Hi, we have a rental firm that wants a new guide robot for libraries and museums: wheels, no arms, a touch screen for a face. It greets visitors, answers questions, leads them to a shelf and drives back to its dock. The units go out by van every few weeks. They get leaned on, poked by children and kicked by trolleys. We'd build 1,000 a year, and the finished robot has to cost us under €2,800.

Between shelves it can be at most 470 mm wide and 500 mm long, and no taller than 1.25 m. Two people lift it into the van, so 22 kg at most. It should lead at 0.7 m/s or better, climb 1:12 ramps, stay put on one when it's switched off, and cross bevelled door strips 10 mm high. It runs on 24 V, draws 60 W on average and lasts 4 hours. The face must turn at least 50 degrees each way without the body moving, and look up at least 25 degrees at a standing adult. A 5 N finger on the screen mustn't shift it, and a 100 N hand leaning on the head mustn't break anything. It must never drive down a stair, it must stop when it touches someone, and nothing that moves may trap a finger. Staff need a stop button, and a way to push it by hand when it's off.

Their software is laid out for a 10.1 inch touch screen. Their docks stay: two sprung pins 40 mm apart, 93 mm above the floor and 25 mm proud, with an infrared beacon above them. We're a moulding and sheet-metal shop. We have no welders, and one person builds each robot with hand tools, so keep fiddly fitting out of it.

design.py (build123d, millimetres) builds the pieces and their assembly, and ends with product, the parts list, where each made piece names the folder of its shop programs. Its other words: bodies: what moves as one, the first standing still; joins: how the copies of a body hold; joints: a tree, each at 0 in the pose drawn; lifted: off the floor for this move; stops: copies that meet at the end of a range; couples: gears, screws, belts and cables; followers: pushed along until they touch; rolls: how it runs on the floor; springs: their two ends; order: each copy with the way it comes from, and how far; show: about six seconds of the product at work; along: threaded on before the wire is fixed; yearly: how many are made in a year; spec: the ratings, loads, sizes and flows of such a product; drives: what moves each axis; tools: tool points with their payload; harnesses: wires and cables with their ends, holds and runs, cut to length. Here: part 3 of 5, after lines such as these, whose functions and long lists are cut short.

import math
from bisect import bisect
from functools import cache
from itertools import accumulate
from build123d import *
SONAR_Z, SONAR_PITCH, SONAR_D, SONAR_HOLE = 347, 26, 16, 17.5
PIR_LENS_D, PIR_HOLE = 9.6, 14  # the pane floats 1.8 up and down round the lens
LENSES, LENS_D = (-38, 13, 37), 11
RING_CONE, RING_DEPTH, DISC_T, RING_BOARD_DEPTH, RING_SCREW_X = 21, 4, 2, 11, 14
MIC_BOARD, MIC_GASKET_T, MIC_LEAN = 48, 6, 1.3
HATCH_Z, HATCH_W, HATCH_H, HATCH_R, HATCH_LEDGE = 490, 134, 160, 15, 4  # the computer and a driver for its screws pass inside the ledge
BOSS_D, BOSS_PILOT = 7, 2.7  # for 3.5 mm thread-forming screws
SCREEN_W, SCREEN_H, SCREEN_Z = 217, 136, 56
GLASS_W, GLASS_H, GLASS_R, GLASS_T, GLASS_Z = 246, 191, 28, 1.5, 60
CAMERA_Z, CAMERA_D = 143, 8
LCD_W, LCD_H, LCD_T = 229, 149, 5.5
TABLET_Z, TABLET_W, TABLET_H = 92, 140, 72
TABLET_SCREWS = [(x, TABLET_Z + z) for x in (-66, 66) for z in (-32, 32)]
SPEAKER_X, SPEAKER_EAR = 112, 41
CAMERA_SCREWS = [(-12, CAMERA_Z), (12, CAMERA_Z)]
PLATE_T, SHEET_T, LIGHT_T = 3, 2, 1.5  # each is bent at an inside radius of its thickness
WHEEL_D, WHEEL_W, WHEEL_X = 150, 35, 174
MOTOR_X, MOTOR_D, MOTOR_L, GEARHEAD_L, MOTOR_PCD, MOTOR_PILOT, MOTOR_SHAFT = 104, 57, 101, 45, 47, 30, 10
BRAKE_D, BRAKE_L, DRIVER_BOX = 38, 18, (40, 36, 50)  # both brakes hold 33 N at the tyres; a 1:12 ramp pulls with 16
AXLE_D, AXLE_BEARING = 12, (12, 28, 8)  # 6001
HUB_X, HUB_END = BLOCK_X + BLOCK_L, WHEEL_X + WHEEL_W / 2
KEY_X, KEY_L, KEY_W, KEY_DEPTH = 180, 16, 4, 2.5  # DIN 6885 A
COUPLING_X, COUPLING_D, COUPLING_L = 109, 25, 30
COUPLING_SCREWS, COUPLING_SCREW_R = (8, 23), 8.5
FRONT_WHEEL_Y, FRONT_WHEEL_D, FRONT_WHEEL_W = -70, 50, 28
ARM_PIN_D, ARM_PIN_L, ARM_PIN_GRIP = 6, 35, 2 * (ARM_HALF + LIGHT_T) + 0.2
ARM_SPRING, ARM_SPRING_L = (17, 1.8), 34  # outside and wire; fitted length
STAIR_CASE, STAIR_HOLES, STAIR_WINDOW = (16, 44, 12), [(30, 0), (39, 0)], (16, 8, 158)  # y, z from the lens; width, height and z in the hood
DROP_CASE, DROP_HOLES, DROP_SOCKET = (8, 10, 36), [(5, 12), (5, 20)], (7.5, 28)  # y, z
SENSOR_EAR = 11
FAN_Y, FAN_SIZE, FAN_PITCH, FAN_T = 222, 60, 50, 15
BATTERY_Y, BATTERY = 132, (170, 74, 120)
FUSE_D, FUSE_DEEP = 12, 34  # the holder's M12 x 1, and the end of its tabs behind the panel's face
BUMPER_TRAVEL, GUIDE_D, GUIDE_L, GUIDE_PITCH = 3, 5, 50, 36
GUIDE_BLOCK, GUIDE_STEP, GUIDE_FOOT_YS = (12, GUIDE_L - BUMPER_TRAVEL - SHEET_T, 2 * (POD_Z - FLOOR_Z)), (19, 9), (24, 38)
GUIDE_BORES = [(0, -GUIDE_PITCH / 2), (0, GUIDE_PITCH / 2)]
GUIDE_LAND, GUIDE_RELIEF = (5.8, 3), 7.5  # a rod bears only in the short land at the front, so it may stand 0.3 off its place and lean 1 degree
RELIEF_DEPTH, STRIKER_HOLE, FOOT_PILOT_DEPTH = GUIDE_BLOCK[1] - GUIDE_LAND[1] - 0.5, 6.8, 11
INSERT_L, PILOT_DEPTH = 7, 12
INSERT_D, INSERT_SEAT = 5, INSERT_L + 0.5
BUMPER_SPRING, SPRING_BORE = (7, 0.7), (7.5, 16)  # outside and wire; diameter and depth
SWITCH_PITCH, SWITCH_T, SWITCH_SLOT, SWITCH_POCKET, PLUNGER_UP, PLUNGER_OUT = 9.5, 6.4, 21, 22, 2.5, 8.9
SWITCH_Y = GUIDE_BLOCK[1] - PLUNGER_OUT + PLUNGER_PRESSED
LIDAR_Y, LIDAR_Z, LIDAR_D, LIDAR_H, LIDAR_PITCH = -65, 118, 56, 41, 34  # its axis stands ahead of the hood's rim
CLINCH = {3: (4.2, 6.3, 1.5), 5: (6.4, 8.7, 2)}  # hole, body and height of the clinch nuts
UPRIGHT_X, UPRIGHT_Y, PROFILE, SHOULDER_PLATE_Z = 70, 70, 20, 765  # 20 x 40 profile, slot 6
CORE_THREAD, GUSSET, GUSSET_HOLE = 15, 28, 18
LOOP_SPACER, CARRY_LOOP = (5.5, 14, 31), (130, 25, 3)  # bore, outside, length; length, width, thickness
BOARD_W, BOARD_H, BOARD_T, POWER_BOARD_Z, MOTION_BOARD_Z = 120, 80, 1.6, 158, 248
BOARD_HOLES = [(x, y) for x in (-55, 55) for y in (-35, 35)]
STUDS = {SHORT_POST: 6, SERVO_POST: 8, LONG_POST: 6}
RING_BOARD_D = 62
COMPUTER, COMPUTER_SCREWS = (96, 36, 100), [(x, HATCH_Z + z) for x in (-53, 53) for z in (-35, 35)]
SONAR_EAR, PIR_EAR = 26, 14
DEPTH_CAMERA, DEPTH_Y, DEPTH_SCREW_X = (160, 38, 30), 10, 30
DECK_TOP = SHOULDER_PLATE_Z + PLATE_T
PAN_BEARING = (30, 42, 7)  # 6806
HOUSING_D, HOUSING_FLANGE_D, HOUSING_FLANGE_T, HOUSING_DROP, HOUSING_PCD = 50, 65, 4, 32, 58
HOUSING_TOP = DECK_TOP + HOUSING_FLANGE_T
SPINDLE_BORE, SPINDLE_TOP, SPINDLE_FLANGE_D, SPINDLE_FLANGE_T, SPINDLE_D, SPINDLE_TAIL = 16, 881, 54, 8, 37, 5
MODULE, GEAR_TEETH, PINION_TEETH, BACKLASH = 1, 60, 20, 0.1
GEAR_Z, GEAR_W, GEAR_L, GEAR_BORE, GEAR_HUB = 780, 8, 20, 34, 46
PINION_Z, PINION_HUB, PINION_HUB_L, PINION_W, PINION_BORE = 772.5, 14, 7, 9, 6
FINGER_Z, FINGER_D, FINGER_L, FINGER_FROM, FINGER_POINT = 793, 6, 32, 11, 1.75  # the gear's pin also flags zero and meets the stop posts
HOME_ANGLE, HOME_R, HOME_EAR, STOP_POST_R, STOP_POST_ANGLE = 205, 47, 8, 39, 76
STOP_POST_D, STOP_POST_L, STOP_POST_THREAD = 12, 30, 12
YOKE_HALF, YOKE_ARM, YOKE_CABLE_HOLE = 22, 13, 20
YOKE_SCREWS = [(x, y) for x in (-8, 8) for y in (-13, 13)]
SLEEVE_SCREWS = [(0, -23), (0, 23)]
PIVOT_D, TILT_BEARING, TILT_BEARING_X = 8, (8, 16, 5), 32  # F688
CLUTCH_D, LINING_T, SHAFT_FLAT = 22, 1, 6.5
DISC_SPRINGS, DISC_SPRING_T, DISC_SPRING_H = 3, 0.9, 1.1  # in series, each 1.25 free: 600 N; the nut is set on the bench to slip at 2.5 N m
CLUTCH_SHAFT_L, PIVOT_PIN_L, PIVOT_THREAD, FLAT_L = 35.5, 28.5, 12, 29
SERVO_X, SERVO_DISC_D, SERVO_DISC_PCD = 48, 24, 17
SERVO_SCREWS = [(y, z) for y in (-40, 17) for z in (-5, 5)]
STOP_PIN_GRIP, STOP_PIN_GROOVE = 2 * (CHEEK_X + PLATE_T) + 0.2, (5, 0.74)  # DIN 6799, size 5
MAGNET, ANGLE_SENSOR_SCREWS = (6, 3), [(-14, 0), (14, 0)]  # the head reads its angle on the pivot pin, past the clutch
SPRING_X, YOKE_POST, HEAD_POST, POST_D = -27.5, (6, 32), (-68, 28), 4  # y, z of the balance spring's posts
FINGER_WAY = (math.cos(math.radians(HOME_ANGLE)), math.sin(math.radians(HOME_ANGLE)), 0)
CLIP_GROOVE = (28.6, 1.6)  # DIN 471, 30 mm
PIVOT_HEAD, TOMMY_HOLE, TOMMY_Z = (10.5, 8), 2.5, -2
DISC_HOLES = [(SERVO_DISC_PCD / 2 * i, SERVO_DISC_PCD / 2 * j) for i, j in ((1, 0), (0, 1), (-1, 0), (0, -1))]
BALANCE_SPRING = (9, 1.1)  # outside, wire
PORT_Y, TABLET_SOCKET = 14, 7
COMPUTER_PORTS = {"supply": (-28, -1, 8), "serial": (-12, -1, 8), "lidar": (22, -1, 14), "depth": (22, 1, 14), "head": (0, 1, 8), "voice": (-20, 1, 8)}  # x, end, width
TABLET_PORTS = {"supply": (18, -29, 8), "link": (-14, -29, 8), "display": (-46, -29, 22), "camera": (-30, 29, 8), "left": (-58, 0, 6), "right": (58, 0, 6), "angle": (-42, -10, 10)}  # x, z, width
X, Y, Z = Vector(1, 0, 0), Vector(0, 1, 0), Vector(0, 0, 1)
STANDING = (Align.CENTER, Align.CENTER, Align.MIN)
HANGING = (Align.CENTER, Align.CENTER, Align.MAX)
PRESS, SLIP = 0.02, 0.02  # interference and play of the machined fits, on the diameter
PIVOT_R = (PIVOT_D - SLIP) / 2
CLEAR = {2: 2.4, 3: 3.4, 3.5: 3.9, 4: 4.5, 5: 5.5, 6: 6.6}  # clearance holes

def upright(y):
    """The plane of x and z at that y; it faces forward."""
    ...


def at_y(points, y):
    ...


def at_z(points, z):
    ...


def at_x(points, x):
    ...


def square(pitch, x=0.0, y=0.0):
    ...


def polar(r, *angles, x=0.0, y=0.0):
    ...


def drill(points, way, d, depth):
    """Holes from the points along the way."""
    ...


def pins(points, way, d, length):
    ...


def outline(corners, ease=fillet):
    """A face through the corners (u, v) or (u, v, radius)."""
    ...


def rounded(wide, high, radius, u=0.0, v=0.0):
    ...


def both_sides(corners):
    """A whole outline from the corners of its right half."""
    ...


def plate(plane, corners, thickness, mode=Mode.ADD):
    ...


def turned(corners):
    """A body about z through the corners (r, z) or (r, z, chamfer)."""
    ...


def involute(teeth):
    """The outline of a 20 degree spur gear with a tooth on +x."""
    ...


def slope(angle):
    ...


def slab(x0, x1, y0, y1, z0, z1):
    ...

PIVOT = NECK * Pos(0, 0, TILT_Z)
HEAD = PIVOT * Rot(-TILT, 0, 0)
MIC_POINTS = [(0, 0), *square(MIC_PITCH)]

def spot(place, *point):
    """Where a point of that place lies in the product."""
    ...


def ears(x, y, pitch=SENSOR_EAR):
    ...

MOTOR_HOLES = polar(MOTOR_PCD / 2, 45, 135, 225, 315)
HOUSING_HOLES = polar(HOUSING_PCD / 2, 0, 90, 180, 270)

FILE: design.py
def guide_outline():
    """In z and y."""
    (_, long, high), (back, up) = GUIDE_BLOCK, GUIDE_STEP
    return both_sides([(high / 2 - up, 0), (high / 2 - up, back, 3.5), (high / 2, back), (high / 2, long)])


def make_bumper_guide():
    """From the middle of its front face. It stands on either end, so that the switch's pocket faces left or right."""
    wide, long, high = GUIDE_BLOCK
    side, (bore, depth) = Plane((wide / 2, 0, 0), Z, -X), SPRING_BORE
    with BuildPart() as guide:
        plate(side, guide_outline(), wide)
        plate(side.offset(wide - SWITCH_T), rounded(SWITCH_SLOT, 2 * SWITCH_POCKET, 3.5, 0, long), SWITCH_T, Mode.SUBTRACT)
        drill(at_y(GUIDE_BORES, 0), Y, GUIDE_LAND[0], long)
        drill(at_y(GUIDE_BORES, long), -Y, GUIDE_RELIEF, RELIEF_DEPTH)
        add([Solid.make_cone(GUIDE_RELIEF / 2, 0, 0.3 * GUIDE_RELIEF, Plane(p, z_dir=-Y)) for p in at_y(GUIDE_BORES, long - RELIEF_DEPTH)], mode=Mode.SUBTRACT)
        drill([(0, 0, 0)], Y, bore, depth)
        add(Solid.make_cone(bore / 2, 0, 0.3 * bore, Plane((0, depth, 0), z_dir=Y)), mode=Mode.SUBTRACT)
        drill([(-wide / 2, SWITCH_Y, k * SWITCH_PITCH / 2) for k in (-1, 1)], X, 1.7, wide)
        for way in (-1, 1):
            drill([(0, y, way * high / 2) for y in GUIDE_FOOT_YS], Z * -way, BOSS_PILOT, FOOT_PILOT_DEPTH)
    return guide.part


def make_pan_housing():
    """From the flange's underside."""
    seat, wide, top = (PAN_BEARING[1] - PRESS) / 2, PAN_BEARING[2], HOUSING_FLANGE_T
    with BuildPart() as housing:
        turned([(seat, -HOUSING_DROP, 0.5), (HOUSING_D / 2, -HOUSING_DROP, 0.5), (HOUSING_D / 2, 0), (HOUSING_FLANGE_D / 2, 0, 0.3), (HOUSING_FLANGE_D / 2, top, 0.3),
                (seat, top, 0.5), (seat, top - wide), (seat - 1.5, top - wide), (seat - 1.5, wide - HOUSING_DROP), (seat, wide - HOUSING_DROP)])
        drill(at_z(HOUSING_HOLES, 0), Z, CLEAR[3], top)
    return housing.part


def make_spindle():
    """From the shoulder that stands on the upper bearing. It slips through both inner rings by hand."""
    r, top, clip = (PAN_BEARING[0] - SLIP) / 2, SPINDLE_TOP - HOUSING_TOP, -HOUSING_DROP - HOUSING_FLANGE_T
    gear_top = GEAR_Z + GEAR_L - HOUSING_TOP
    with BuildPart() as spindle:
        turned([(SPINDLE_BORE / 2, clip - SPINDLE_TAIL, 1), (r, clip - SPINDLE_TAIL, 0.5), (r, clip - CLIP_GROOVE[1]), (CLIP_GROOVE[0] / 2, clip - CLIP_GROOVE[1]), (CLIP_GROOVE[0] / 2, clip), (r, clip), (r, 0),
                (GEAR_BORE / 2 - 0.02, 0, 0.3), (GEAR_BORE / 2 - 0.02, gear_top), (SPINDLE_D / 2, gear_top), (SPINDLE_D / 2, top - SPINDLE_FLANGE_T),
                (SPINDLE_FLANGE_D / 2, top - SPINDLE_FLANGE_T, 0.5), (SPINDLE_FLANGE_D / 2, top, 0.5), (SPINDLE_BORE / 2, top, 1)])
        drill(at_z(YOKE_SCREWS, top), -Z, 2.5, SPINDLE_FLANGE_T + 3)
        drill(at_z(YOKE_SCREWS + SLEEVE_SCREWS, top), -Z, 3, SPINDLE_FLANGE_T)
        seat = Vector(FINGER_WAY) * FINGER_FROM + Z * (FINGER_Z - HOUSING_TOP)  # the gear's pin bottoms in a blind hole
        drill([seat], FINGER_WAY, FINGER_D - PRESS, GEAR_BORE)
        add(Solid.make_cone(FINGER_D / 2 - 0.1, 0, FINGER_POINT, Plane(seat, z_dir=-Vector(FINGER_WAY))), mode=Mode.SUBTRACT)
    return spindle.part


def make_stop_post():
    with BuildPart() as post:
        turned([(0, 0), (STOP_POST_D / 2, 0), (STOP_POST_D / 2, STOP_POST_L, 0.5), (0, STOP_POST_L)])
        drill([(0, 0, 0)], Z, 4.2, STOP_POST_THREAD + 4)
        drill([(0, 0, 0)], Z, 5, STOP_POST_THREAD)
    return post.part


def make_pan_gear():
    with BuildPart() as gear:
        extrude(involute(GEAR_TEETH), amount=GEAR_W)
        Cylinder(GEAR_HUB / 2, GEAR_L, align=STANDING)
        with Locations((0, 0, GEAR_L)):
            CounterSinkHole(GEAR_BORE / 2, GEAR_BORE / 2 + 0.5, counter_sink_angle=90)
        drill([(0, 0, FINGER_Z - GEAR_Z)], X, FINGER_D, GEAR_HUB)
    return gear.part


def make_pan_pinion():
    with BuildPart() as pinion:
        extrude(Pos(0, 0, PINION_HUB_L) * involute(PINION_TEETH), amount=PINION_W)
        Cylinder(PINION_HUB / 2, PINION_HUB_L, align=STANDING)
        drill([(0, 0, 0)], Z, PINION_BORE + 0.02, PINION_HUB_L + PINION_W)
        drill([(0, 0, PINION_HUB_L / 2)], X, 3, PINION_HUB)
    return pinion.part


def make_pivot_pin():
    """From under its head, inward; M8 at the end, the magnet's seat in the head."""
    (head_d, head_l), seat = PIVOT_HEAD, MAGNET[0] / 2 + 0.05
    with BuildPart() as pin:
        turned([(0, MAGNET[1] - head_l + seat * slope(20)), (seat, MAGNET[1] - head_l), (seat, -head_l), (head_d / 2, -head_l, 0.5), (head_d / 2, 0, 0.3),
                (PIVOT_R, 0), (PIVOT_R, PIVOT_PIN_L, 0.8), (0, PIVOT_PIN_L)])
        drill([(-head_d, 0, TOMMY_Z)], X, TOMMY_HOLE, 2 * head_d)  # for a tommy bar
    return pin.part


def make_clutch_shaft():
    """From the collar's face, inward; M8 at the end, and a flat that drives the clutch plates."""
    with BuildPart() as shaft:
        turned([(0, -6), (SERVO_DISC_D / 2, -6, 0.3), (SERVO_DISC_D / 2, -3, 0.3), (PIVOT_HEAD[0] / 2, -3), (PIVOT_HEAD[0] / 2, 0, 0.3), (PIVOT_R, 0), (PIVOT_R, CLUTCH_SHAFT_L, 0.8), (0, CLUTCH_SHAFT_L)])
        add(slab(SHAFT_FLAT - PIVOT_D / 2, PIVOT_D, -PIVOT_D, PIVOT_D, CLUTCH_SHAFT_L - FLAT_L, CLUTCH_SHAFT_L), mode=Mode.SUBTRACT)
        drill(at_z(DISC_HOLES, -6), Z, CLEAR[3], 3)
    return shaft.part


def make_spring_post():
    """Pressed into a plate that lies below z = 0; the spring's hook lies in the groove."""
    mid = abs(SPRING_X) - YOKE_HALF
    with BuildPart() as post:
        turned([(0, -PLATE_T), (POST_D / 2 + 0.015, -PLATE_T, 0.3), (POST_D / 2 + 0.015, 0), (3, 0), (3, mid - 1), (2, mid - 1), (2, mid + 1), (3, mid + 1), (3, mid + 3), (0, mid + 3)])
    return post.part


# ======== Circuit boards, bare
def main_board():
    with BuildPart() as board:
        Box(BOARD_W, BOARD_H, BOARD_T, align=STANDING)
        drill(at_z(BOARD_HOLES, 0), Z, 3.2, BOARD_T)
    return board.part


def make_power_board():
    return main_board()


def make_motion_board():
    return main_board()


def make_light_board():
    with BuildPart() as board:
        Cylinder(RING_BOARD_D / 2, BOARD_T, align=STANDING)
        drill(at_z(ears(0, 0, RING_SCREW_X), 0), Z, 2.7, BOARD_T)
    return board.part


# ======== Standard parts
def hexagon(across_flats, z, height, mode=Mode.ADD):
    plate(Plane.XY.offset(z), polar(across_flats / math.sqrt(3), *range(0, 360, 60)), height, mode)


def make_screw(standard, d, length):
    """ISO 4762 cap, ISO 7380 button and ISO 7045 pan heads, and pan-head screws for plastics."""
    wide, high = {"ISO4762": (1.5 * d + 1, d), "ISO7380": (min(1.9 * d, 10.5), 0.55 * d), "ISO7045": (min(2 * d, 5.6), 0.8 * d), "TAPPING": (1.9 * d, 0.83 * d)}[standard]
    tip = [(0.1 * d, -length), (d / 2, 0.8 * d - length)] if standard == "TAPPING" else [(d / 2, -length, 0.12 * d)]
    with BuildPart() as screw:
        turned([(0, -length), *tip, (d / 2, 0), (wide / 2, 0), (wide / 2, high), (0, high)])
        fillet(screw.edges().group_by(Axis.Z)[-1], high * {"ISO4762": 0.1, "ISO7380": 0.85}.get(standard, 0.5))
        if standard in ("ISO4762", "ISO7380"):
            hexagon(0.62 * d, 0.45 * high, high, Mode.SUBTRACT)
        else:
            add([slab(-a * d, a * d, -b * d, b * d, high / 2, high) for a, b in ((0.45, 0.1), (0.1, 0.45))], mode=Mode.SUBTRACT)
    return screw.part


def make_set_screw(d, length):
    with BuildPart() as screw:
        turned([(0, -length), (d / 2, -length, 0.4), (d / 2, 0), (0, 0)])
        hexagon(d / 2, -2, 2, Mode.SUBTRACT)
    return screw.part

def make_nut(d, across_flats, height, insert=0.0):
    with BuildPart() as nut:
        hexagon(across_flats, 0, height)
        Cylinder(across_flats / 2 - 0.5, height + insert, align=STANDING)
        drill([(0, 0, 0)], Z, d, height + insert)
    return nut.part


def make_ring(bore, d, height):
    """Washers, linings and coil springs."""
    with BuildPart() as ring:
        turned([(bore / 2, 0), (d / 2, 0), (d / 2, height), (bore / 2, height)])
    return ring.part


def make_insert():
    with BuildPart() as insert:
        turned([(2, 0), (INSERT_D / 2, 0), (INSERT_D / 2, -INSERT_L), (2, -INSERT_L)])
    return insert.part


def make_dowel(d, length):
    with BuildPart() as pin:
        turned([(0, 0), (d / 2, 0, 0.4), (d / 2, length, 0.4), (0, length)])
    return pin.part


def make_standoff(length):
    with BuildPart() as post:
        turned([(0, 0), (3.245, 0, 0.44), (3.245, length, 0.44), (0, length)])
        with BuildSketch():
            RegularPolygon(5.5 / 2, 6, major_radius=False, rotation=30)
        extrude(amount=length, mode=Mode.INTERSECT)
        turned([(0, -STUDS[length]), (1.5, -STUDS[length], 0.3), (1.5, -0.75), (1.175, -0.75), (1.175, 0), (0, 0)])
        drill([(0, 0, length)], -Z, 3, min(length - 1.5, 6))
    return post.part


def make_slot_nut():
    """Its sprung ball bears on the slot's floor and keeps it where it is put."""
    with BuildPart() as nut:
        plate(Plane.YZ.offset(-4.5), both_sides([(2.6, -4.1), (5, -1.8), (5, 0), (2.9, 0), (2.9, 1.3)]), 13)
        with Locations((5.5, 0, -3.4)):
            Sphere(1.5)
        drill([(0, 0, -5)], Z, 5, 7)
    return nut.part


def make_clinch_nut(d):
    hole, body, high = CLINCH[d]
    with BuildPart() as nut:
        turned([(d / 2, -0.9), (hole / 2, -0.9), (hole / 2, 0), (body / 2, 0), (body / 2, high), (d / 2, high)])
    return nut.part


def make_gusset():
    with BuildPart() as gusset:
        plate(Plane.YZ.offset(-PROFILE / 2), [(0, 0), (0, GUSSET), (-3, GUSSET), (-GUSSET, 3), (-GUSSET, 0)], PROFILE)
        add(slab(-7.5, 7.5, -GUSSET, -3, 3, GUSSET), mode=Mode.SUBTRACT)
        drill([(0, -GUSSET_HOLE, 0)], Z, CLEAR[5], 3)
        drill([(0, 0, GUSSET_HOLE)], -Y, CLEAR[5], 3)
    return gusset.part


def make_carry_loop():
    """Webbing that hangs flat from its eyelet; x points up."""
    long, wide, thick = CARRY_LOOP
    with BuildPart() as loop_:
        plate(Plane.XY, rounded(long, wide, 5, 12 - long / 2), thick)
        drill([(0, 0, 0)], Z, CLEAR[5], thick)
    return loop_.part


def make_guide_screw():
    with BuildPart() as screw:
        turned([(0, -6), (2, -6, 0.4), (2, 0), (GUIDE_D / 2, 0), (GUIDE_D / 2, GUIDE_L), (4.25, GUIDE_L), (4.25, GUIDE_L + 4, 0.4), (0, GUIDE_L + 4)])
        hexagon(2.5, GUIDE_L + 2, 2, Mode.SUBTRACT)
    return screw.part


def make_disc_spring():
    with BuildPart() as disc:
        turned([(8, 0), (8, DISC_SPRING_T), (4.1, DISC_SPRING_H), (4.1, DISC_SPRING_H - DISC_SPRING_T)])
    return disc.part


def make_headed_pin(d, grip, length):
    r, (groove, wide) = d / 2, STOP_PIN_GROOVE
    with BuildPart() as pin:
        turned([(0, -2), (5, -2, 0.5), (5, 0), (r, 0), (r, grip), (groove / 2, grip), (groove / 2, grip + wide), (r, grip + wide), (r, length, 0.6), (0, length)])
    return pin.part


def make_e_clip():
    with BuildPart() as clip:
        with BuildSketch():
            Circle(5.5)
            Circle(STOP_PIN_GROOVE[0] / 2, mode=Mode.SUBTRACT)
            add(outline(both_sides([(3.2, -6), (2.05, -1.5), (2.05, 0)])), mode=Mode.SUBTRACT)
        extrude(amount=0.7)
    return clip.part


def make_magnet():
    with BuildPart() as magnet:
        Cylinder(MAGNET[0] / 2, MAGNET[1], align=STANDING)
    return magnet.part


def raceway(r, wide):
    return [(r, 0.3 * wide), (r - 0.06 * wide, wide / 2), (r, 0.7 * wide)]


def make_inner_ring(bore, d, wide):
    with BuildPart() as ring:
        land = bore / 2 + (d - bore) * 0.16
        turned([(bore / 2, 0, 0.3), (land, 0), *raceway(land, wide), (land, wide), (bore / 2, wide, 0.3)])
    return ring.part


def make_outer_ring(bore, d, wide, flange=0.0):
    """With its seals, which lie a little in from the faces, and its row of balls as one ring in the raceway"""
    lip, land = bore / 2 + (d - bore) * 0.16 + 0.05, d / 2 - (d - bore) * 0.16
    rim = [(d / 2, wide - flange), (d / 2 + flange, wide - flange), (d / 2 + flange, wide)] if flange else [(d / 2, wide, 0.3)]
    with BuildPart() as ring:
        turned([(lip, 0.3), (land, 0.3), (land, 0), (d / 2, 0, 0.3), *rim, (land, wide), (land, wide - 0.3), (lip, wide - 0.3), *raceway(lip, wide)[::-1]])
    return ring.part


def make_bumper_spring():
    return make_ring(BUMPER_SPRING[0] - 2 * BUMPER_SPRING[1], BUMPER_SPRING[0], SPRING_BORE[1] + BUMPER_TRAVEL)


def make_arm_spring():
    return make_ring(ARM_SPRING[0] - 2 * ARM_SPRING[1], ARM_SPRING[0], ARM_SPRING_L)


SPRING_ENDS = Vector(spot(PIVOT, SPRING_X, *YOKE_POST)), Vector(spot(HEAD, SPRING_X, *HEAD_POST))
SPRING_WAY = (SPRING_ENDS[1] - SPRING_ENDS[0]).normalized()
SPRING_L = (SPRING_ENDS[1] - SPRING_ENDS[0]).length - 6


def make_balance_spring():
    return make_ring(BALANCE_SPRING[0] - 2 * BALANCE_SPRING[1], BALANCE_SPRING[0], SPRING_L)


# ======== Bought units
def make_drive_motor():
    with BuildPart() as motor:
        r, (top, wide, long) = MOTOR_D / 2, DRIVER_BOX
        turned([(0, -MOTOR_L), (BRAKE_D / 2, -MOTOR_L, 1), (BRAKE_D / 2, BRAKE_L - MOTOR_L), (r, BRAKE_L - MOTOR_L, 2), (r, -GEARHEAD_L - 1), (r - 1.5, -GEARHEAD_L - 1),
                (r - 1.5, -GEARHEAD_L), (r - 0.5, -GEARHEAD_L), (r - 0.5, 0, 0.5), (MOTOR_PILOT / 2 - 0.02, 0), (MOTOR_PILOT / 2 - 0.02, 3, 0.3), (0, 3)])
        plate(Plane.YZ.offset(r / 2), rounded(wide, long, 3, 0, -6 - long / 2), top - r / 2)
        drill(at_z(MOTOR_HOLES, 0), -Z, 4, 9)
        drill([(0, 0, 3)], -Z, MOTOR_SHAFT + 0.1, 13)
    return motor.part


def make_drive_shaft():
    with BuildPart() as shaft:
        turned([(0, -9.9), (MOTOR_SHAFT / 2, -9.9), (MOTOR_SHAFT / 2, 19, 0.5), (0, 19)])
    return shaft.part


def make_coupling():
    with BuildPart() as coupling:
        turned([(MOTOR_SHAFT / 2, 0, 0.3), (COUPLING_D / 2, 0, 0.5), (COUPLING_D / 2, COUPLING_L, 0.5), (MOTOR_SHAFT / 2, COUPLING_L, 0.3)])
        add(slab(-0.5, 0.5, 0, COUPLING_D, 0, COUPLING_L), mode=Mode.SUBTRACT)
        drill([(-4, COUPLING_SCREW_R, z) for z in COUPLING_SCREWS], -X, 6, 10)
        pins([(-7, COUPLING_SCREW_R, z) for z in COUPLING_SCREWS], X, 5, 3)  # clamp screws across the slit
        pins([(-4, COUPLING_SCREW_R, z) for z in COUPLING_SCREWS], X, 3, 8)
    return coupling.part


def make_wheel_centre():
    """Dished, from the hub's inner face."""
    end, rim = HUB_END - HUB_X, WHEEL_D / 2 - 10
    with BuildPart() as centre:
        turned([(AXLE_D / 2 + 0.02, 0, 0.5), (8.5, 0), (8.5, 2), (16, 2), (16, end - 12), (rim - 5, end - 12), (rim - 5, end - WHEEL_W), (rim, end - WHEEL_W),
                (rim, end), (rim - 5, end), (rim - 5, end - 5), (16, end - 5), (16, end), (AXLE_D / 2 + 0.02, end)])
        add(slab(0, AXLE_D / 2 + 1.8, -KEY_W / 2 - 0.02, KEY_W / 2 + 0.02, 0, end), mode=Mode.SUBTRACT)
        drill(at_z(polar(38, *range(0, 360, 60)), 0), Z, 24, end)
    return centre.part


def make_tyre():
    with BuildPart() as tyre:
        Cylinder(WHEEL_D / 2, WHEEL_W)
        fillet(tyre.edges().filter_by(GeomType.CIRCLE), 6)
        Cylinder(WHEEL_D / 2 - 10, WHEEL_W, mode=Mode.SUBTRACT)
    return tyre.part


def make_front_wheel():
    """About z. Two staggered rows of barrel rollers let it run sideways as the robot turns; they are drawn fast on the hub"""
    r, seat, half, row = FRONT_WHEEL_D / 2, FRONT_WHEEL_D / 2 - 6, 10, FRONT_WHEEL_W / 4
    with BuildPart() as roller:
        with BuildSketch():
            with Locations((-seat, 0)):
                Circle(r)
            Rectangle(r, 2 * half, align=(Align.MIN, Align.CENTER), mode=Mode.INTERSECT)
        revolve(axis=Axis.Y)
        pins([(0, -half - 2, 0)], Y, 2.5, 2 * half + 4)
    with BuildPart() as spider:
        Cylinder(r - 1, 8)
        with PolarLocations(r, 4):
            Box(2 * (2 * (r - seat) + 0.5), 2 * half + 1, 8, mode=Mode.SUBTRACT)
        with PolarLocations(seat, 4):
            add(roller.part)
    with BuildPart() as wheel:
        Cylinder(8, FRONT_WHEEL_W)
        add([Pos(0, 0, -row) * spider.part, Pos(0, 0, row) * Rot(0, 0, 45) * spider.part])
        Hole(ARM_PIN_D / 2 + 0.03)
    return wheel.part


def make_battery():
    with BuildPart() as pack:
        Box(*BATTERY, align=STANDING)
        fillet(pack.edges(), 3)
    return pack.part


def make_fan():
    with BuildPart() as fan:
        plate(Plane.XY, rounded(FAN_SIZE, FAN_SIZE, 4), FAN_T)
        drill([(0, 0, 0)], Z, FAN_SIZE - 3, FAN_T)
        drill(at_z(square(FAN_PITCH), 0), Z, 3.5, FAN_T)
        Cylinder(14.5, FAN_T - 1, align=STANDING)
        with PolarLocations(21, 3):
            Box(17, 3, 2.4, align=STANDING)
        with Locations((0, 0, 8.5)), PolarLocations(20, 7):
            Box(14, 13, 1, rotation=(40, 0, 0))
    return fan.part


def make_infrared_sensor():
    """Looks along -z; floor sensor and dock receiver have this case."""
    with BuildPart() as sensor:
        plate(Plane.XY, rounded(2 * SENSOR_EAR + 8, 12, 3), 2)
        Box(14, 12, 9, align=STANDING)
        pins(at_z(ears(0, 0, 2.3), 0), -Z, 4, 2)
        drill(at_z(ears(0, 0), 0), Z, 3.2, 2)
    return sensor.part


def make_drop_sensor():
    """Its lens is in its lower end."""
    wide, deep, high = DROP_CASE
    with BuildPart() as sensor:
        plate(Plane.YZ.offset(-wide / 2), rounded(deep, high, 1.5, deep / 2, high / 2 - 5), wide)
        drill([(0, deep / 2, -5)], Z, 5, 0.5)
        drill(at_x(DROP_HOLES, -wide / 2), X, 3.2, wide)
    return sensor.part


def make_stair_sensor():
    """Looks along -y from its lens; its socket is at the other end."""
    wide, long, high = STAIR_CASE
    with BuildPart() as sensor:
        plate(Plane.YZ.offset(-wide / 2), rounded(long, high, 1.5, long / 2), wide)
        plate(upright(0.5), rounded(7, 3.5, 1.5), 0.5, Mode.SUBTRACT)
        drill(at_x(STAIR_HOLES, -wide / 2), X, 3, wide)
    return sensor.part


def make_main_switch():
    with BuildPart() as switch:
        Box(19, 12.7, 11, align=HANGING)
        Box(21, 15, 2, align=STANDING)
        plate(Plane.XZ.offset(-5), [(-8.3, 2), (8.3, 2), (8.3, 5), (-8.3, 2.5)], 10)
        add([slab(x - 0.4, x + 0.4, -2.4, 2.4, -17, -11) for x in (-7, 0, 7)])
        for side in (-1, 1):  # snap arms
            add(slab(side * 8, side * 10, -3, 3, -9.5, 0), mode=Mode.SUBTRACT)
            plate(Plane.XZ.offset(-2.5), [(side * x, z) for x, z in ((8.8, -10), (9.5, -10), (9.5, -6), (10.1, -PLATE_T), (9.5, -PLATE_T), (9.5, -1), (8.8, -1))], 5)
    return switch.part


def make_fuse_holder():
    r = FUSE_D / 2
    with BuildPart() as holder:
        turned([(0, 7 - FUSE_DEEP), (r - 0.7, 7 - FUSE_DEEP, 0.5), (r - 0.7, -10), (r, -10, 0.5), (r, 0), (r + 1.5, 0), (r + 1.5, 2.5, 0.5), (r - 0.5, 2.5), (r - 0.5, 7, 0.5), (0, 7)])
        add([slab(x - 0.4, x + 0.4, -2.4, 2.4, -FUSE_DEEP, 7 - FUSE_DEEP) for x in (-3.5, 3.5)])
        add(slab(-0.8, 0.8, -r, r, 5, 7), mode=Mode.SUBTRACT)  # the cap's slot
    return holder.part


def make_charge_socket():
    with BuildPart() as socket:
        turned([(0, -13), (3.25, -13), (3.25, -8), (4, -8), (4, 0), (5, 0), (5, 2), (2.8, 2), (2.8, -7), (1, -7), (1, 0), (0, 0)])
    return socket.part


def make_lidar():
    with BuildPart() as lidar:
        r = LIDAR_D / 2
        turned([(0, 0), (r, 0, 1), (r, 19), (r - 2, 19), (r - 2, 20), (r - 1, 20), (r - 1, LIDAR_H, 3), (0, LIDAR_H)])
        drill(at_z(square(LIDAR_PITCH), 0), Z, 3, 6)
        drill([(x, -r, 30) for x in (-11, 11)], Y, 9, 6)  # laser and receiver
    return lidar.part


def make_sonar():
    """Looks along +z from the back of its board."""
    with BuildPart() as sonar:
        plate(Plane.XY, rounded(2 * SONAR_EAR + 8, 24, 2), BOARD_T)
        pins(at_z(ears(0, 0, SONAR_PITCH / 2), BOARD_T), Z, SONAR_D, 12)
        drill(at_z(ears(0, 0, SONAR_PITCH / 2), BOARD_T + 12), -Z, SONAR_D - 3, 1)
        add(slab(-5, 5, 9, 15, -4.5, 0))  # socket
        drill(at_z(ears(0, 0, SONAR_EAR), 0), Z, 3.2, BOARD_T)
    return sonar.part


def make_presence_sensor():
    with BuildPart() as sensor:
        plate(Plane.XY, rounded(2 * PIR_EAR + 8, 20, 2), BOARD_T)
        Cylinder(PIR_LENS_D / 2, 18, align=STANDING)
        fillet(sensor.edges().group_by(Axis.Z)[-1], 3)
        add(slab(-4, 4, -12, -6, BOARD_T, BOARD_T + 4.5))  # socket
        drill(at_z(ears(0, 0, PIR_EAR), 0), Z, 3.2, BOARD_T)
    return sensor.part


def make_depth_camera():
    wide, deep, high = DEPTH_CAMERA
    with BuildPart() as camera:
        plate(Plane.XY, both_sides([(50, -deep / 2 - 9, 20), (wide / 2, -deep / 2, 5), (wide / 2, deep / 2, 5)]), high)
        pins([(x, -deep / 2, high / 2) for x in LENSES], -Y, LENS_D + 2, 13)
        drill(at_z(ears(0, 0, DEPTH_SCREW_X), 0), Z, 3, 6)
    return camera.part


def make_computer():
    """Stands behind y = 0."""
    wide, deep, high = COMPUTER
    with BuildPart() as computer:
        add(slab(-wide / 2, wide / 2, 0, deep, -high / 2, high / 2))
        add(slab(-wide / 2 - 10, wide / 2 + 10, 0, 2, 8 - high / 2, high / 2 - 8))
        add([slab(x - 2, x + 2, deep - 8, deep, -high, high) for x in range(-42, 43, 7)], mode=Mode.SUBTRACT)  # between the fins
        add([slab(x - w / 2, x + w / 2, PORT_Y - 3, PORT_Y + 3, end * high / 2, end * (high / 2 + 1)) for x, end, w in COMPUTER_PORTS.values()])
        drill([(x, 0, z - HATCH_Z) for x, z in COMPUTER_SCREWS], Y, CLEAR[3], 2)
    return computer.part


def make_microphone_array():
    with BuildPart() as array:
        plate(Plane.XY.offset(-BOARD_T), rounded(MIC_BOARD, MIC_BOARD, 5), BOARD_T)
        with Locations(*at_z(MIC_POINTS, -BOARD_T)):
            Box(4, 3, 1.2, align=HANGING)
        add(slab(-16, -11, -4, 4, -BOARD_T - 4.5, -BOARD_T))  # socket
        drill(at_z(MIC_POINTS, 0), -Z, 1, BOARD_T)
    return array.part


def make_home_switch():
    """A light barrier whose fork opens toward -x."""
    beam = FINGER_Z - DECK_TOP
    with BuildPart() as switch:
        add([slab(-1, 7, -HOME_EAR - 4, HOME_EAR + 4, 0, 2), slab(-1, 5, -3.5, 3.5, 0, beam + 8)])
        add([slab(-9, 0, -3.5, 3.5, beam + side * 4.5, beam + side * 8) for side in (-1, 1)])
        drill([(3, side * HOME_EAR, 0) for side in (-1, 1)], Z, 3.2, 2)
    return switch.part


def make_servo_case():
    """Its output points to -x."""
    with BuildPart() as case:
        plate(Plane.YZ, rounded(47, 28, 2, -11.5), 34)
        plate(Plane.YZ, rounded(65, 20, 3, -11.5), 3)
        drill(at_x(SERVO_SCREWS, 0), X, CLEAR[3], 3)
        drill([(0, 0, 0)], X, 8.1, 6)
    return case.part


def make_servo_output():
    with BuildPart() as output:
        turned([(0, -10.9), (4, -10.9), (4, -4.5), (SERVO_DISC_D / 2, -4.5), (SERVO_DISC_D / 2, 0), (0, 0)])
        drill(at_z(DISC_HOLES, 0), -Z, 3, 4.5)
    return output.part


def make_angle_sensor():
    """Its chip looks along +x from the face of its board."""
    with BuildPart() as sensor:
        plate(Plane.YZ.offset(-BOARD_T), rounded(36, 20, 3), BOARD_T)
        add([slab(0, 1.5, -2.5, 2.5, -2, 2), slab(-BOARD_T - 4.5, -BOARD_T, -5, 5, 4, 10)])  # chip and socket
        drill(at_x(ANGLE_SENSOR_SCREWS, 0), -X, 3.2, BOARD_T)
    return sensor.part


def make_face_glass():
    """The black border of the touch glass; z = 0 is its back."""
    with BuildPart() as glass:
        plate(Plane.XY, rounded(GLASS_W, GLASS_H, GLASS_R, 0, GLASS_Z - SCREEN_Z), GLASS_T)
        Box(SCREEN_W, SCREEN_H, GLASS_T, align=STANDING, mode=Mode.SUBTRACT)
        drill([(0, CAMERA_Z - SCREEN_Z, 0)], Z, CAMERA_D + 0.6, GLASS_T)
    return glass.part


def make_display():
    with BuildPart() as display:
        Box(LCD_W, LCD_H, LCD_T, align=HANGING)
        Box(SCREEN_W, SCREEN_H, GLASS_T, align=STANDING)
    return display.part


def make_face_camera():
    with BuildPart() as camera:
        Box(30, 12, BOARD_T, align=HANGING)
        Box(8, 4.5, BOARD_T + 4, align=HANGING)  # socket
        turned([(0, 0), (CAMERA_D / 2, 0), (CAMERA_D / 2, 12.5), (2.5, 12.5), (1.5, 11.8), (0, 11.8)])
        drill([(x, 0, 0) for x, _ in CAMERA_SCREWS], -Z, 2.2, BOARD_T)
    return camera.part


def make_tablet_board():
    """Its parts stand toward +y."""
    with BuildPart() as board:
        plate(upright(BOARD_T), rounded(TABLET_W, TABLET_H, 3), BOARD_T)
        add([slab(-24, 20, 0, 4.5, -14, 18), slab(28, 44, 0, 3.5, 12, 26)])  # shields over processor and radio
        add([slab(x - w / 2, x + w / 2, 0, TABLET_SOCKET, z - 2.8, z + 2.8) for x, z, w in TABLET_PORTS.values()])
        drill([(x, 0, z - TABLET_Z) for x, z in TABLET_SCREWS], Y, 3.2, BOARD_T)
    return board.part


def make_speaker():
    """A closed box that stands on y = 0 and sounds toward +x."""
    with BuildPart() as speaker:
        add([slab(-4, 14, 0, 26, -35, 35), slab(-4, 4, 0, 2, -SPEAKER_EAR - 4, SPEAKER_EAR + 4)])
        plate(Plane.YZ.offset(12.5), rounded(20, 58, 9, 13), 2, Mode.SUBTRACT)
        drill([(0, 0, side * SPEAKER_EAR) for side in (-1, 1)], Y, 3.2, 2)
    return speaker.part


# ======== Catalogue units
SUB_MICROSWITCH_L = 19.8  # case length
SUB_MICROSWITCH_H = 10.2  # case height
SUB_MICROSWITCH_T = 6.4  # case thickness
SUB_MICROSWITCH_BELOW = 2.9  # mounting holes above the case's foot
SUB_MICROSWITCH_PITCH = 9.5  # between the mounting holes
SUB_MICROSWITCH_HOLE = 2.35  # mounting hole
SUB_MICROSWITCH_PX = -2.5  # plunger from the middle, along x
SUB_MICROSWITCH_PD = 2  # plunger diameter
SUB_MICROSWITCH_TX = [-8, 0.8, 8]  # terminals along x
SUB_MICROSWITCH_TERM_W = 3.2  # terminal width
SUB_MICROSWITCH_TERM_L = 6.4  # terminal length
SUB_MICROSWITCH_TERM_T = 0.5  # terminal thickness
SUB_MICROSWITCH_EYE = 1.6  # hole in the terminal, 0 for none
SUB_MICROSWITCH_FREE = 8.9  # actuator's top at rest, above the holes


def make_sub_microswitch_case():
    top = SUB_MICROSWITCH_H - SUB_MICROSWITCH_BELOW
    with BuildPart() as case:
        with Locations((0, top - SUB_MICROSWITCH_H / 2, SUB_MICROSWITCH_T / 2)):
            Box(SUB_MICROSWITCH_L, SUB_MICROSWITCH_H, SUB_MICROSWITCH_T)
        chamfer(case.edges().filter_by(Axis.Z), 0.4)
        with Locations((-SUB_MICROSWITCH_PITCH / 2, 0, SUB_MICROSWITCH_T / 2), (SUB_MICROSWITCH_PITCH / 2, 0, SUB_MICROSWITCH_T / 2)):
            Cylinder(SUB_MICROSWITCH_HOLE / 2, SUB_MICROSWITCH_T, mode=Mode.SUBTRACT)
        with Locations(Location((SUB_MICROSWITCH_PX, top - 1, SUB_MICROSWITCH_T / 2), (90, 0, 0))):
            Cylinder(SUB_MICROSWITCH_PD / 2 + 0.05, 3.4, mode=Mode.SUBTRACT)  # the plunger's guide
        with BuildSketch(Plane.XY.offset(SUB_MICROSWITCH_T - 1.2)):
            with Locations((0, top - SUB_MICROSWITCH_H / 2)):
                Rectangle(SUB_MICROSWITCH_L, SUB_MICROSWITCH_H)
                Rectangle(SUB_MICROSWITCH_L - 0.4, SUB_MICROSWITCH_H - 0.4, mode=Mode.SUBTRACT)
        extrude(amount=0.15, mode=Mode.SUBTRACT)  # joint of case and cover
    return case.part


def make_sub_microswitch_plunger():
    foot = SUB_MICROSWITCH_H - SUB_MICROSWITCH_BELOW - 1.2
    with BuildPart() as plunger:
        with Locations(Location((SUB_MICROSWITCH_PX, (SUB_MICROSWITCH_FREE + foot) / 2, SUB_MICROSWITCH_T / 2), (90, 0, 0))):
            Cylinder(SUB_MICROSWITCH_PD / 2, SUB_MICROSWITCH_FREE - foot)
        fillet(plunger.edges().group_by(Axis.Y)[-1], SUB_MICROSWITCH_PD / 5)
    return plunger.part


def make_sub_microswitch_terminals():
    with BuildPart() as tabs:
        with Locations(*[(x, -SUB_MICROSWITCH_BELOW - SUB_MICROSWITCH_TERM_L / 2, SUB_MICROSWITCH_T / 2) for x in SUB_MICROSWITCH_TX]):
            Box(SUB_MICROSWITCH_TERM_T, SUB_MICROSWITCH_TERM_L, SUB_MICROSWITCH_TERM_W)
        if SUB_MICROSWITCH_EYE:
            with Locations(*[Location((x, -SUB_MICROSWITCH_BELOW - SUB_MICROSWITCH_TERM_L + 2.2, SUB_MICROSWITCH_T / 2), (0, 90, 0)) for x in SUB_MICROSWITCH_TX]):
                Cylinder(SUB_MICROSWITCH_EYE / 2, 2, mode=Mode.SUBTRACT)
    return tabs.part


PARALLEL_KEY_B = 4  # width
PARALLEL_KEY_H = 4  # height
PARALLEL_KEY_L = 16  # length over the round ends
PARALLEL_KEY_CHAMFER = 0.2  # chamfer of the long edges


def make_parallel_key_key():
    with BuildPart() as key:
        with BuildSketch():
            SlotOverall(PARALLEL_KEY_L, PARALLEL_KEY_B)
        extrude(amount=PARALLEL_KEY_H)
        chamfer(key.faces().sort_by(Axis.Z)[0].edges() + key.faces().sort_by(Axis.Z)[-1].edges(), PARALLEL_KEY_CHAMFER)
    return key.part


SWIVEL_CASTOR_PLATE_D = 50  # wheel diameter
SWIVEL_CASTOR_PLATE_W = 20  # tread width
SWIVEL_CASTOR_PLATE_H = 70  # total height, floor to plate top
SWIVEL_CASTOR_PLATE_PL = 60  # plate length
SWIVEL_CASTOR_PLATE_PW = 60  # plate width
SWIVEL_CASTOR_PLATE_PT = 2  # plate thickness
SWIVEL_CASTOR_PLATE_HX = 48  # bolt holes apart, along the plate's length
SWIVEL_CASTOR_PLATE_HY = 48  # bolt holes apart, along its width
SWIVEL_CASTOR_PLATE_HOLE = 6.2  # bolt hole
SWIVEL_CASTOR_PLATE_OFF = 23  # axle behind the swivel axis
SWIVEL_CASTOR_PLATE_HUB = 25  # hub length, between the fork's legs
SWIVEL_CASTOR_PLATE_AXLE = 6  # axle bolt
SWIVEL_CASTOR_PLATE_T = 2  # fork sheet thickness
SWIVEL_CASTOR_PLATE_RACE = 40  # diameter of the swivel bearing
SWIVEL_CASTOR_PLATE_RH = 8  # height of the swivel bearing


def make_swivel_castor_plate_plate():
    with BuildPart() as plate:
        with Locations((0, 0, -SWIVEL_CASTOR_PLATE_PT / 2)):
            Box(SWIVEL_CASTOR_PLATE_PL, SWIVEL_CASTOR_PLATE_PW, SWIVEL_CASTOR_PLATE_PT)
        fillet(plate.edges().filter_by(Axis.Z), 2.5 * SWIVEL_CASTOR_PLATE_PT)
        with GridLocations(SWIVEL_CASTOR_PLATE_HX, SWIVEL_CASTOR_PLATE_HY, 2, 2):
            Hole(SWIVEL_CASTOR_PLATE_HOLE / 2)
        with Locations((0, 0, -SWIVEL_CASTOR_PLATE_PT)):  # upper ball race
            Cone(0.36 * SWIVEL_CASTOR_PLATE_RACE, 0.46 * SWIVEL_CASTOR_PLATE_RACE, 0.45 * SWIVEL_CASTOR_PLATE_RH, rotation=(180, 0, 0), align=(Align.CENTER, Align.CENTER, Align.MIN))
        floor = SWIVEL_CASTOR_PLATE_PT + SWIVEL_CASTOR_PLATE_RH + SWIVEL_CASTOR_PLATE_T
        with Locations((0, 0, -floor / 2 - 0.2)):  # king pin, riveted under the fork
            Cylinder(SWIVEL_CASTOR_PLATE_AXLE / 2 + 1, floor + 0.4 - SWIVEL_CASTOR_PLATE_PT)
        with Locations((0, 0, -floor - 0.2)):
            Cone(0.8 * SWIVEL_CASTOR_PLATE_AXLE + 1, 0.6 * SWIVEL_CASTOR_PLATE_AXLE, 0.3 * SWIVEL_CASTOR_PLATE_AXLE, rotation=(180, 0, 0), align=(Align.CENTER, Align.CENTER, Align.MIN))
        Cylinder(0.8 * SWIVEL_CASTOR_PLATE_AXLE, SWIVEL_CASTOR_PLATE_PT, mode=Mode.SUBTRACT)  # the pin's head lies sunk in the plate
    return plate.part


def make_swivel_castor_plate_fork():
    top, axle = -SWIVEL_CASTOR_PLATE_PT - SWIVEL_CASTOR_PLATE_RH, SWIVEL_CASTOR_PLATE_D / 2 - SWIVEL_CASTOR_PLATE_H
    with BuildPart() as fork:
        with BuildSketch(Plane.YZ):  # bent sheet: a crown and two legs
            with Locations((0, top - SWIVEL_CASTOR_PLATE_H)):
                RectangleRounded(SWIVEL_CASTOR_PLATE_HUB + 2 * SWIVEL_CASTOR_PLATE_T, 2 * SWIVEL_CASTOR_PLATE_H, 2.5 * SWIVEL_CASTOR_PLATE_T)
                RectangleRounded(SWIVEL_CASTOR_PLATE_HUB, 2 * SWIVEL_CASTOR_PLATE_H - 2 * SWIVEL_CASTOR_PLATE_T, 1.5 * SWIVEL_CASTOR_PLATE_T, mode=Mode.SUBTRACT)
        extrude(amount=2 * SWIVEL_CASTOR_PLATE_D, both=True)
        with BuildSketch(Plane.XZ):  # outline from the side
            with Locations((-SWIVEL_CASTOR_PLATE_OFF, axle)):
                Circle(1.3 * SWIVEL_CASTOR_PLATE_AXLE)
            with Locations((0, top - SWIVEL_CASTOR_PLATE_RH / 2)):
                Rectangle(SWIVEL_CASTOR_PLATE_RACE, SWIVEL_CASTOR_PLATE_RH)
            make_hull()
        extrude(amount=SWIVEL_CASTOR_PLATE_D, both=True, mode=Mode.INTERSECT)
        with Locations((0, 0, top)):  # lower ball race
            Cone(SWIVEL_CASTOR_PLATE_RACE / 2, 0.46 * SWIVEL_CASTOR_PLATE_RACE, 0.5 * SWIVEL_CASTOR_PLATE_RH, align=(Align.CENTER, Align.CENTER, Align.MIN))
        with Locations((0, 0, top)):
            Cylinder(SWIVEL_CASTOR_PLATE_AXLE / 2 + 1.1, 3 * SWIVEL_CASTOR_PLATE_RH, mode=Mode.SUBTRACT)
        with Locations(Location((-SWIVEL_CASTOR_PLATE_OFF, 0, axle), (90, 0, 0))):
            Cylinder(SWIVEL_CASTOR_PLATE_AXLE / 2, SWIVEL_CASTOR_PLATE_HUB + 2 * SWIVEL_CASTOR_PLATE_T + 1.6 * SWIVEL_CASTOR_PLATE_AXLE)
        for side in (-1, 1):  # bolt head and nut
            with BuildSketch(Plane((-SWIVEL_CASTOR_PLATE_OFF, side * (SWIVEL_CASTOR_PLATE_HUB / 2 + SWIVEL_CASTOR_PLATE_T), axle), (1, 0, 0), (0, side, 0))):
                RegularPolygon(0.8 * SWIVEL_CASTOR_PLATE_AXLE, 6, major_radius=False)
            extrude(amount=0.65 * SWIVEL_CASTOR_PLATE_AXLE)
    return fork.part


def make_swivel_castor_plate_wheel():
    with BuildPart() as wheel:
        with Locations(Location((-SWIVEL_CASTOR_PLATE_OFF, 0, SWIVEL_CASTOR_PLATE_D / 2 - SWIVEL_CASTOR_PLATE_H), (90, 0, 0))):
            Cylinder(SWIVEL_CASTOR_PLATE_D / 2, SWIVEL_CASTOR_PLATE_W)
        fillet(wheel.edges().filter_by(GeomType.CIRCLE), 0.16 * SWIVEL_CASTOR_PLATE_W)
        for side in (-1, 1):
            with Locations(Location((-SWIVEL_CASTOR_PLATE_OFF, side * SWIVEL_CASTOR_PLATE_W / 2, SWIVEL_CASTOR_PLATE_D / 2 - SWIVEL_CASTOR_PLATE_H), (90, 0, 0))):
                Cylinder(0.38 * SWIVEL_CASTOR_PLATE_D, 0.06 * SWIVEL_CASTOR_PLATE_W, mode=Mode.SUBTRACT)  # the rim lies in from the tread
                Cylinder(0.33 * SWIVEL_CASTOR_PLATE_D, 0.6 * SWIVEL_CASTOR_PLATE_W, mode=Mode.SUBTRACT)
        with Locations(Location((-SWIVEL_CASTOR_PLATE_OFF, 0, SWIVEL_CASTOR_PLATE_D / 2 - SWIVEL_CASTOR_PLATE_H), (90, 0, 0))):
            Cylinder(0.9 * SWIVEL_CASTOR_PLATE_AXLE + 2, SWIVEL_CASTOR_PLATE_HUB - 0.4)
            Cylinder(SWIVEL_CASTOR_PLATE_AXLE / 2 + 0.1, 2 * SWIVEL_CASTOR_PLATE_HUB, mode=Mode.SUBTRACT)
    return wheel.part


EMERGENCY_STOP_D = 16  # threaded body in the hole
EMERGENCY_STOP_COLLAR = 20  # collar diameter
EMERGENCY_STOP_COLLAR_H = 5  # collar height
EMERGENCY_STOP_HEAD = 30  # mushroom head diameter
EMERGENCY_STOP_HEAD_H = 14  # head height
EMERGENCY_STOP_RISE = 27  # head's top above the panel, without a key
EMERGENCY_STOP_TRAVEL = 4  # travel to the latch
EMERGENCY_STOP_KEY_D = 0  # lock barrel in the head, 0 for twist release
EMERGENCY_STOP_PANEL = 2  # panel thickness that it is drawn for
EMERGENCY_STOP_MAX_PANEL = 3.5  # thickest panel
EMERGENCY_STOP_NUT = 20  # fixing ring diameter
EMERGENCY_STOP_NUT_H = 4  # fixing ring height
EMERGENCY_STOP_DEEP = 28  # depth behind the panel's front, without solder tabs
EMERGENCY_STOP_BLOCK_W = 8.8  # width of one contact block
EMERGENCY_STOP_BLOCK_L = 17.8  # length of the contact blocks
EMERGENCY_STOP_BLOCKS = 2  # contact blocks side by side
EMERGENCY_STOP_SCREW = 0  # head of a terminal screw, turned from behind (0: solder tabs)
EMERGENCY_STOP_TERM_W = 2.8  # solder tab's width (0: screw terminals)
EMERGENCY_STOP_TERM_T = 0.5  # solder tab's thickness
EMERGENCY_STOP_TERM_L = 6  # solder tab's length


def make_emergency_stop_body():
    with BuildPart() as body:
        Cylinder(EMERGENCY_STOP_COLLAR / 2, EMERGENCY_STOP_COLLAR_H, align=(Align.CENTER, Align.CENTER, Align.MIN))
        fillet(body.edges().group_by(Axis.Z)[-1], 1.2)
        Cylinder(EMERGENCY_STOP_D / 2, EMERGENCY_STOP_MAX_PANEL + EMERGENCY_STOP_NUT_H + 2, rotation=(180, 0, 0), align=(Align.CENTER, Align.CENTER, Align.MIN))
        with Locations((0, 0, EMERGENCY_STOP_COLLAR_H)):
            Cylinder(0.41 * EMERGENCY_STOP_D + 0.15, 2 * EMERGENCY_STOP_TRAVEL + 2, mode=Mode.SUBTRACT)  # the head's stem slides here
    return body.part


def make_emergency_stop_head():
    with BuildPart() as head:
        with Locations((0, 0, EMERGENCY_STOP_RISE - EMERGENCY_STOP_HEAD_H / 2)):
            Cylinder(EMERGENCY_STOP_HEAD / 2, EMERGENCY_STOP_HEAD_H)
        fillet(head.edges().group_by(Axis.Z)[-1], 0.5 * EMERGENCY_STOP_HEAD_H)
        fillet(head.edges().group_by(Axis.Z)[0], 1.5)
        with Locations((0, 0, EMERGENCY_STOP_COLLAR_H - 0.8)):
            Cylinder(0.41 * EMERGENCY_STOP_D, EMERGENCY_STOP_RISE - EMERGENCY_STOP_COLLAR_H - 2, align=(Align.CENTER, Align.CENTER, Align.MIN))
        if EMERGENCY_STOP_KEY_D:
            with Locations((0, 0, EMERGENCY_STOP_RISE - 1)):
                Cylinder(EMERGENCY_STOP_KEY_D / 2, 5, align=(Align.CENTER, Align.CENTER, Align.MIN))
            with Locations((0, 0, EMERGENCY_STOP_RISE + 4)):
                Box(2, 0.55 * EMERGENCY_STOP_KEY_D, 6, mode=Mode.SUBTRACT)  # keyway
        else:
            with BuildSketch(Plane.XY.offset(EMERGENCY_STOP_RISE)):  # arrows that show the way to turn
                for a in (0, 120, 240):
                    SlotArc(CenterArc((0, 0), 0.19 * EMERGENCY_STOP_HEAD, a, 60), 0.035 * EMERGENCY_STOP_HEAD)
                    with Locations(Location((0.19 * EMERGENCY_STOP_HEAD * math.cos(math.radians(a)), 0.19 * EMERGENCY_STOP_HEAD * math.sin(math.radians(a)), 0), (0, 0, a + 30))):
                        RegularPolygon(0.07 * EMERGENCY_STOP_HEAD, 3)
            extrude(amount=-0.7, mode=Mode.SUBTRACT)
    return head.part


def make_emergency_stop_nut():
    with BuildPart() as nut:
        with Locations((0, 0, -EMERGENCY_STOP_PANEL - EMERGENCY_STOP_NUT_H / 2)):
            Cylinder(EMERGENCY_STOP_NUT / 2, EMERGENCY_STOP_NUT_H)
            with PolarLocations(EMERGENCY_STOP_NUT / 2, 12):
                Cylinder(0.05 * EMERGENCY_STOP_NUT, EMERGENCY_STOP_NUT_H, mode=Mode.SUBTRACT)
            Cylinder(EMERGENCY_STOP_D / 2, EMERGENCY_STOP_NUT_H, mode=Mode.SUBTRACT)
    return nut.part


def make_emergency_stop_contacts():
    top = -EMERGENCY_STOP_MAX_PANEL - EMERGENCY_STOP_NUT_H - 2
    with BuildPart() as contacts:
        with Locations((0, 0, top - 3)):
            Box(EMERGENCY_STOP_COLLAR, EMERGENCY_STOP_COLLAR, 6)  # coupling on the body's end
        fillet(contacts.edges().filter_by(Axis.Z), 2)
        with Locations((0, 0, (top - 6 - EMERGENCY_STOP_DEEP) / 2)):
            with GridLocations(EMERGENCY_STOP_BLOCK_W, 0, EMERGENCY_STOP_BLOCKS, 1):
                Box(EMERGENCY_STOP_BLOCK_W - 0.3, EMERGENCY_STOP_BLOCK_L, EMERGENCY_STOP_DEEP + top - 6)
        if EMERGENCY_STOP_SCREW:
            with GridLocations(EMERGENCY_STOP_BLOCK_W, EMERGENCY_STOP_BLOCK_L, EMERGENCY_STOP_BLOCKS, 2):
                with Locations((0, 0, 8 - EMERGENCY_STOP_DEEP)):
                    Box(4.5, 12, 4.5, mode=Mode.SUBTRACT)  # the wire goes in at the block's end
            with GridLocations(EMERGENCY_STOP_BLOCK_W, EMERGENCY_STOP_BLOCK_L - 10, EMERGENCY_STOP_BLOCKS, 2):
                with Locations((0, 0, -EMERGENCY_STOP_DEEP)):
                    Cylinder(EMERGENCY_STOP_SCREW / 2 + 0.5, 6, mode=Mode.SUBTRACT)
                with Locations((0, 0, 2.2 - EMERGENCY_STOP_DEEP)):
                    Cylinder(EMERGENCY_STOP_SCREW / 2, 2.4)  # terminal screw, sunk
                with Locations((0, 0, 1 - EMERGENCY_STOP_DEEP)):
                    Box(EMERGENCY_STOP_SCREW, 1, 1.6, mode=Mode.SUBTRACT)
        else:
            with Locations((0, 0, -EMERGENCY_STOP_DEEP - EMERGENCY_STOP_TERM_L / 2)):
                with GridLocations(EMERGENCY_STOP_BLOCK_W, EMERGENCY_STOP_BLOCK_L - 1.6 * EMERGENCY_STOP_TERM_W, EMERGENCY_STOP_BLOCKS, 2):
                    Box(EMERGENCY_STOP_TERM_W, EMERGENCY_STOP_TERM_T, EMERGENCY_STOP_TERM_L)
    return contacts.part


EXTERNAL_CIRCLIP_T = 1.5  # ring thickness
EXTERNAL_CIRCLIP_LUG = 5  # height of the lugs, across the ring
EXTERNAL_CIRCLIP_B = 3.5  # ring's width opposite the gap
EXTERNAL_CIRCLIP_HOLE = 2  # plier holes
EXTERNAL_CIRCLIP_WIDE = 4  # width of a lug, along the ring
EXTERNAL_CIRCLIP_GROOVE = 28.6  # groove diameter
EXTERNAL_CIRCLIP_GAP = 4.2  # gap between the lugs, fitted

def make_external_circlip_ring():
    inner = EXTERNAL_CIRCLIP_GROOVE / 2  # it sits on the groove's floor
    across = EXTERNAL_CIRCLIP_GAP / 2 + EXTERNAL_CIRCLIP_WIDE / 2  # from the middle to a plier hole
    with BuildPart() as ring:
        with BuildSketch() as flat:
            with Locations((0, 0.2 * EXTERNAL_CIRCLIP_B)):
                Circle(inner + 0.8 * EXTERNAL_CIRCLIP_B)  # off centre: the ring thins towards its lugs
            with Locations((-across, -0.6 * inner), (across, -0.6 * inner)):
                Rectangle(EXTERNAL_CIRCLIP_WIDE, inner + EXTERNAL_CIRCLIP_LUG, align=(Align.CENTER, Align.MAX))
            Circle(inner + EXTERNAL_CIRCLIP_LUG, mode=Mode.INTERSECT)
            Circle(inner, mode=Mode.SUBTRACT)
            Rectangle(EXTERNAL_CIRCLIP_GAP, inner + 2 * EXTERNAL_CIRCLIP_LUG, align=(Align.CENTER, Align.MAX), mode=Mode.SUBTRACT)
            fillet(flat.vertices(), 0.15 * EXTERNAL_CIRCLIP_B)
            down = math.sqrt((inner + EXTERNAL_CIRCLIP_LUG - EXTERNAL_CIRCLIP_HOLE) ** 2 - across**2)
            with Locations((-across, -down), (across, -down)):
                Circle(EXTERNAL_CIRCLIP_HOLE / 2, mode=Mode.SUBTRACT)  # for the pliers
        extrude(amount=EXTERNAL_CIRCLIP_T)
    return ring.part


GEAR_MOTOR_SPUR_D = 37  # gearbox diameter
GEAR_MOTOR_SPUR_GEARS = 26.5  # gearbox length
GEAR_MOTOR_SPUR_CAN = 34.5  # motor diameter
GEAR_MOTOR_SPUR_CAN_L = 30.8  # motor length behind the gearbox
GEAR_MOTOR_SPUR_OFF = 7  # shaft from the gearbox's middle
GEAR_MOTOR_SPUR_SHAFT = 6  # shaft diameter
GEAR_MOTOR_SPUR_FLAT = 5.5  # shaft over its flat
GEAR_MOTOR_SPUR_SHAFT_L = 21  # shaft's end from the front
GEAR_MOTOR_SPUR_FLAT_L = 12  # length of the flat
GEAR_MOTOR_SPUR_BOSS = 12  # boss round the shaft, diameter
GEAR_MOTOR_SPUR_BOSS_H = 6  # boss height
GEAR_MOTOR_SPUR_RING = 31  # circle of the six M3 threads, diameter
GEAR_MOTOR_SPUR_ENCODER = 13  # length of the encoder, 0 without
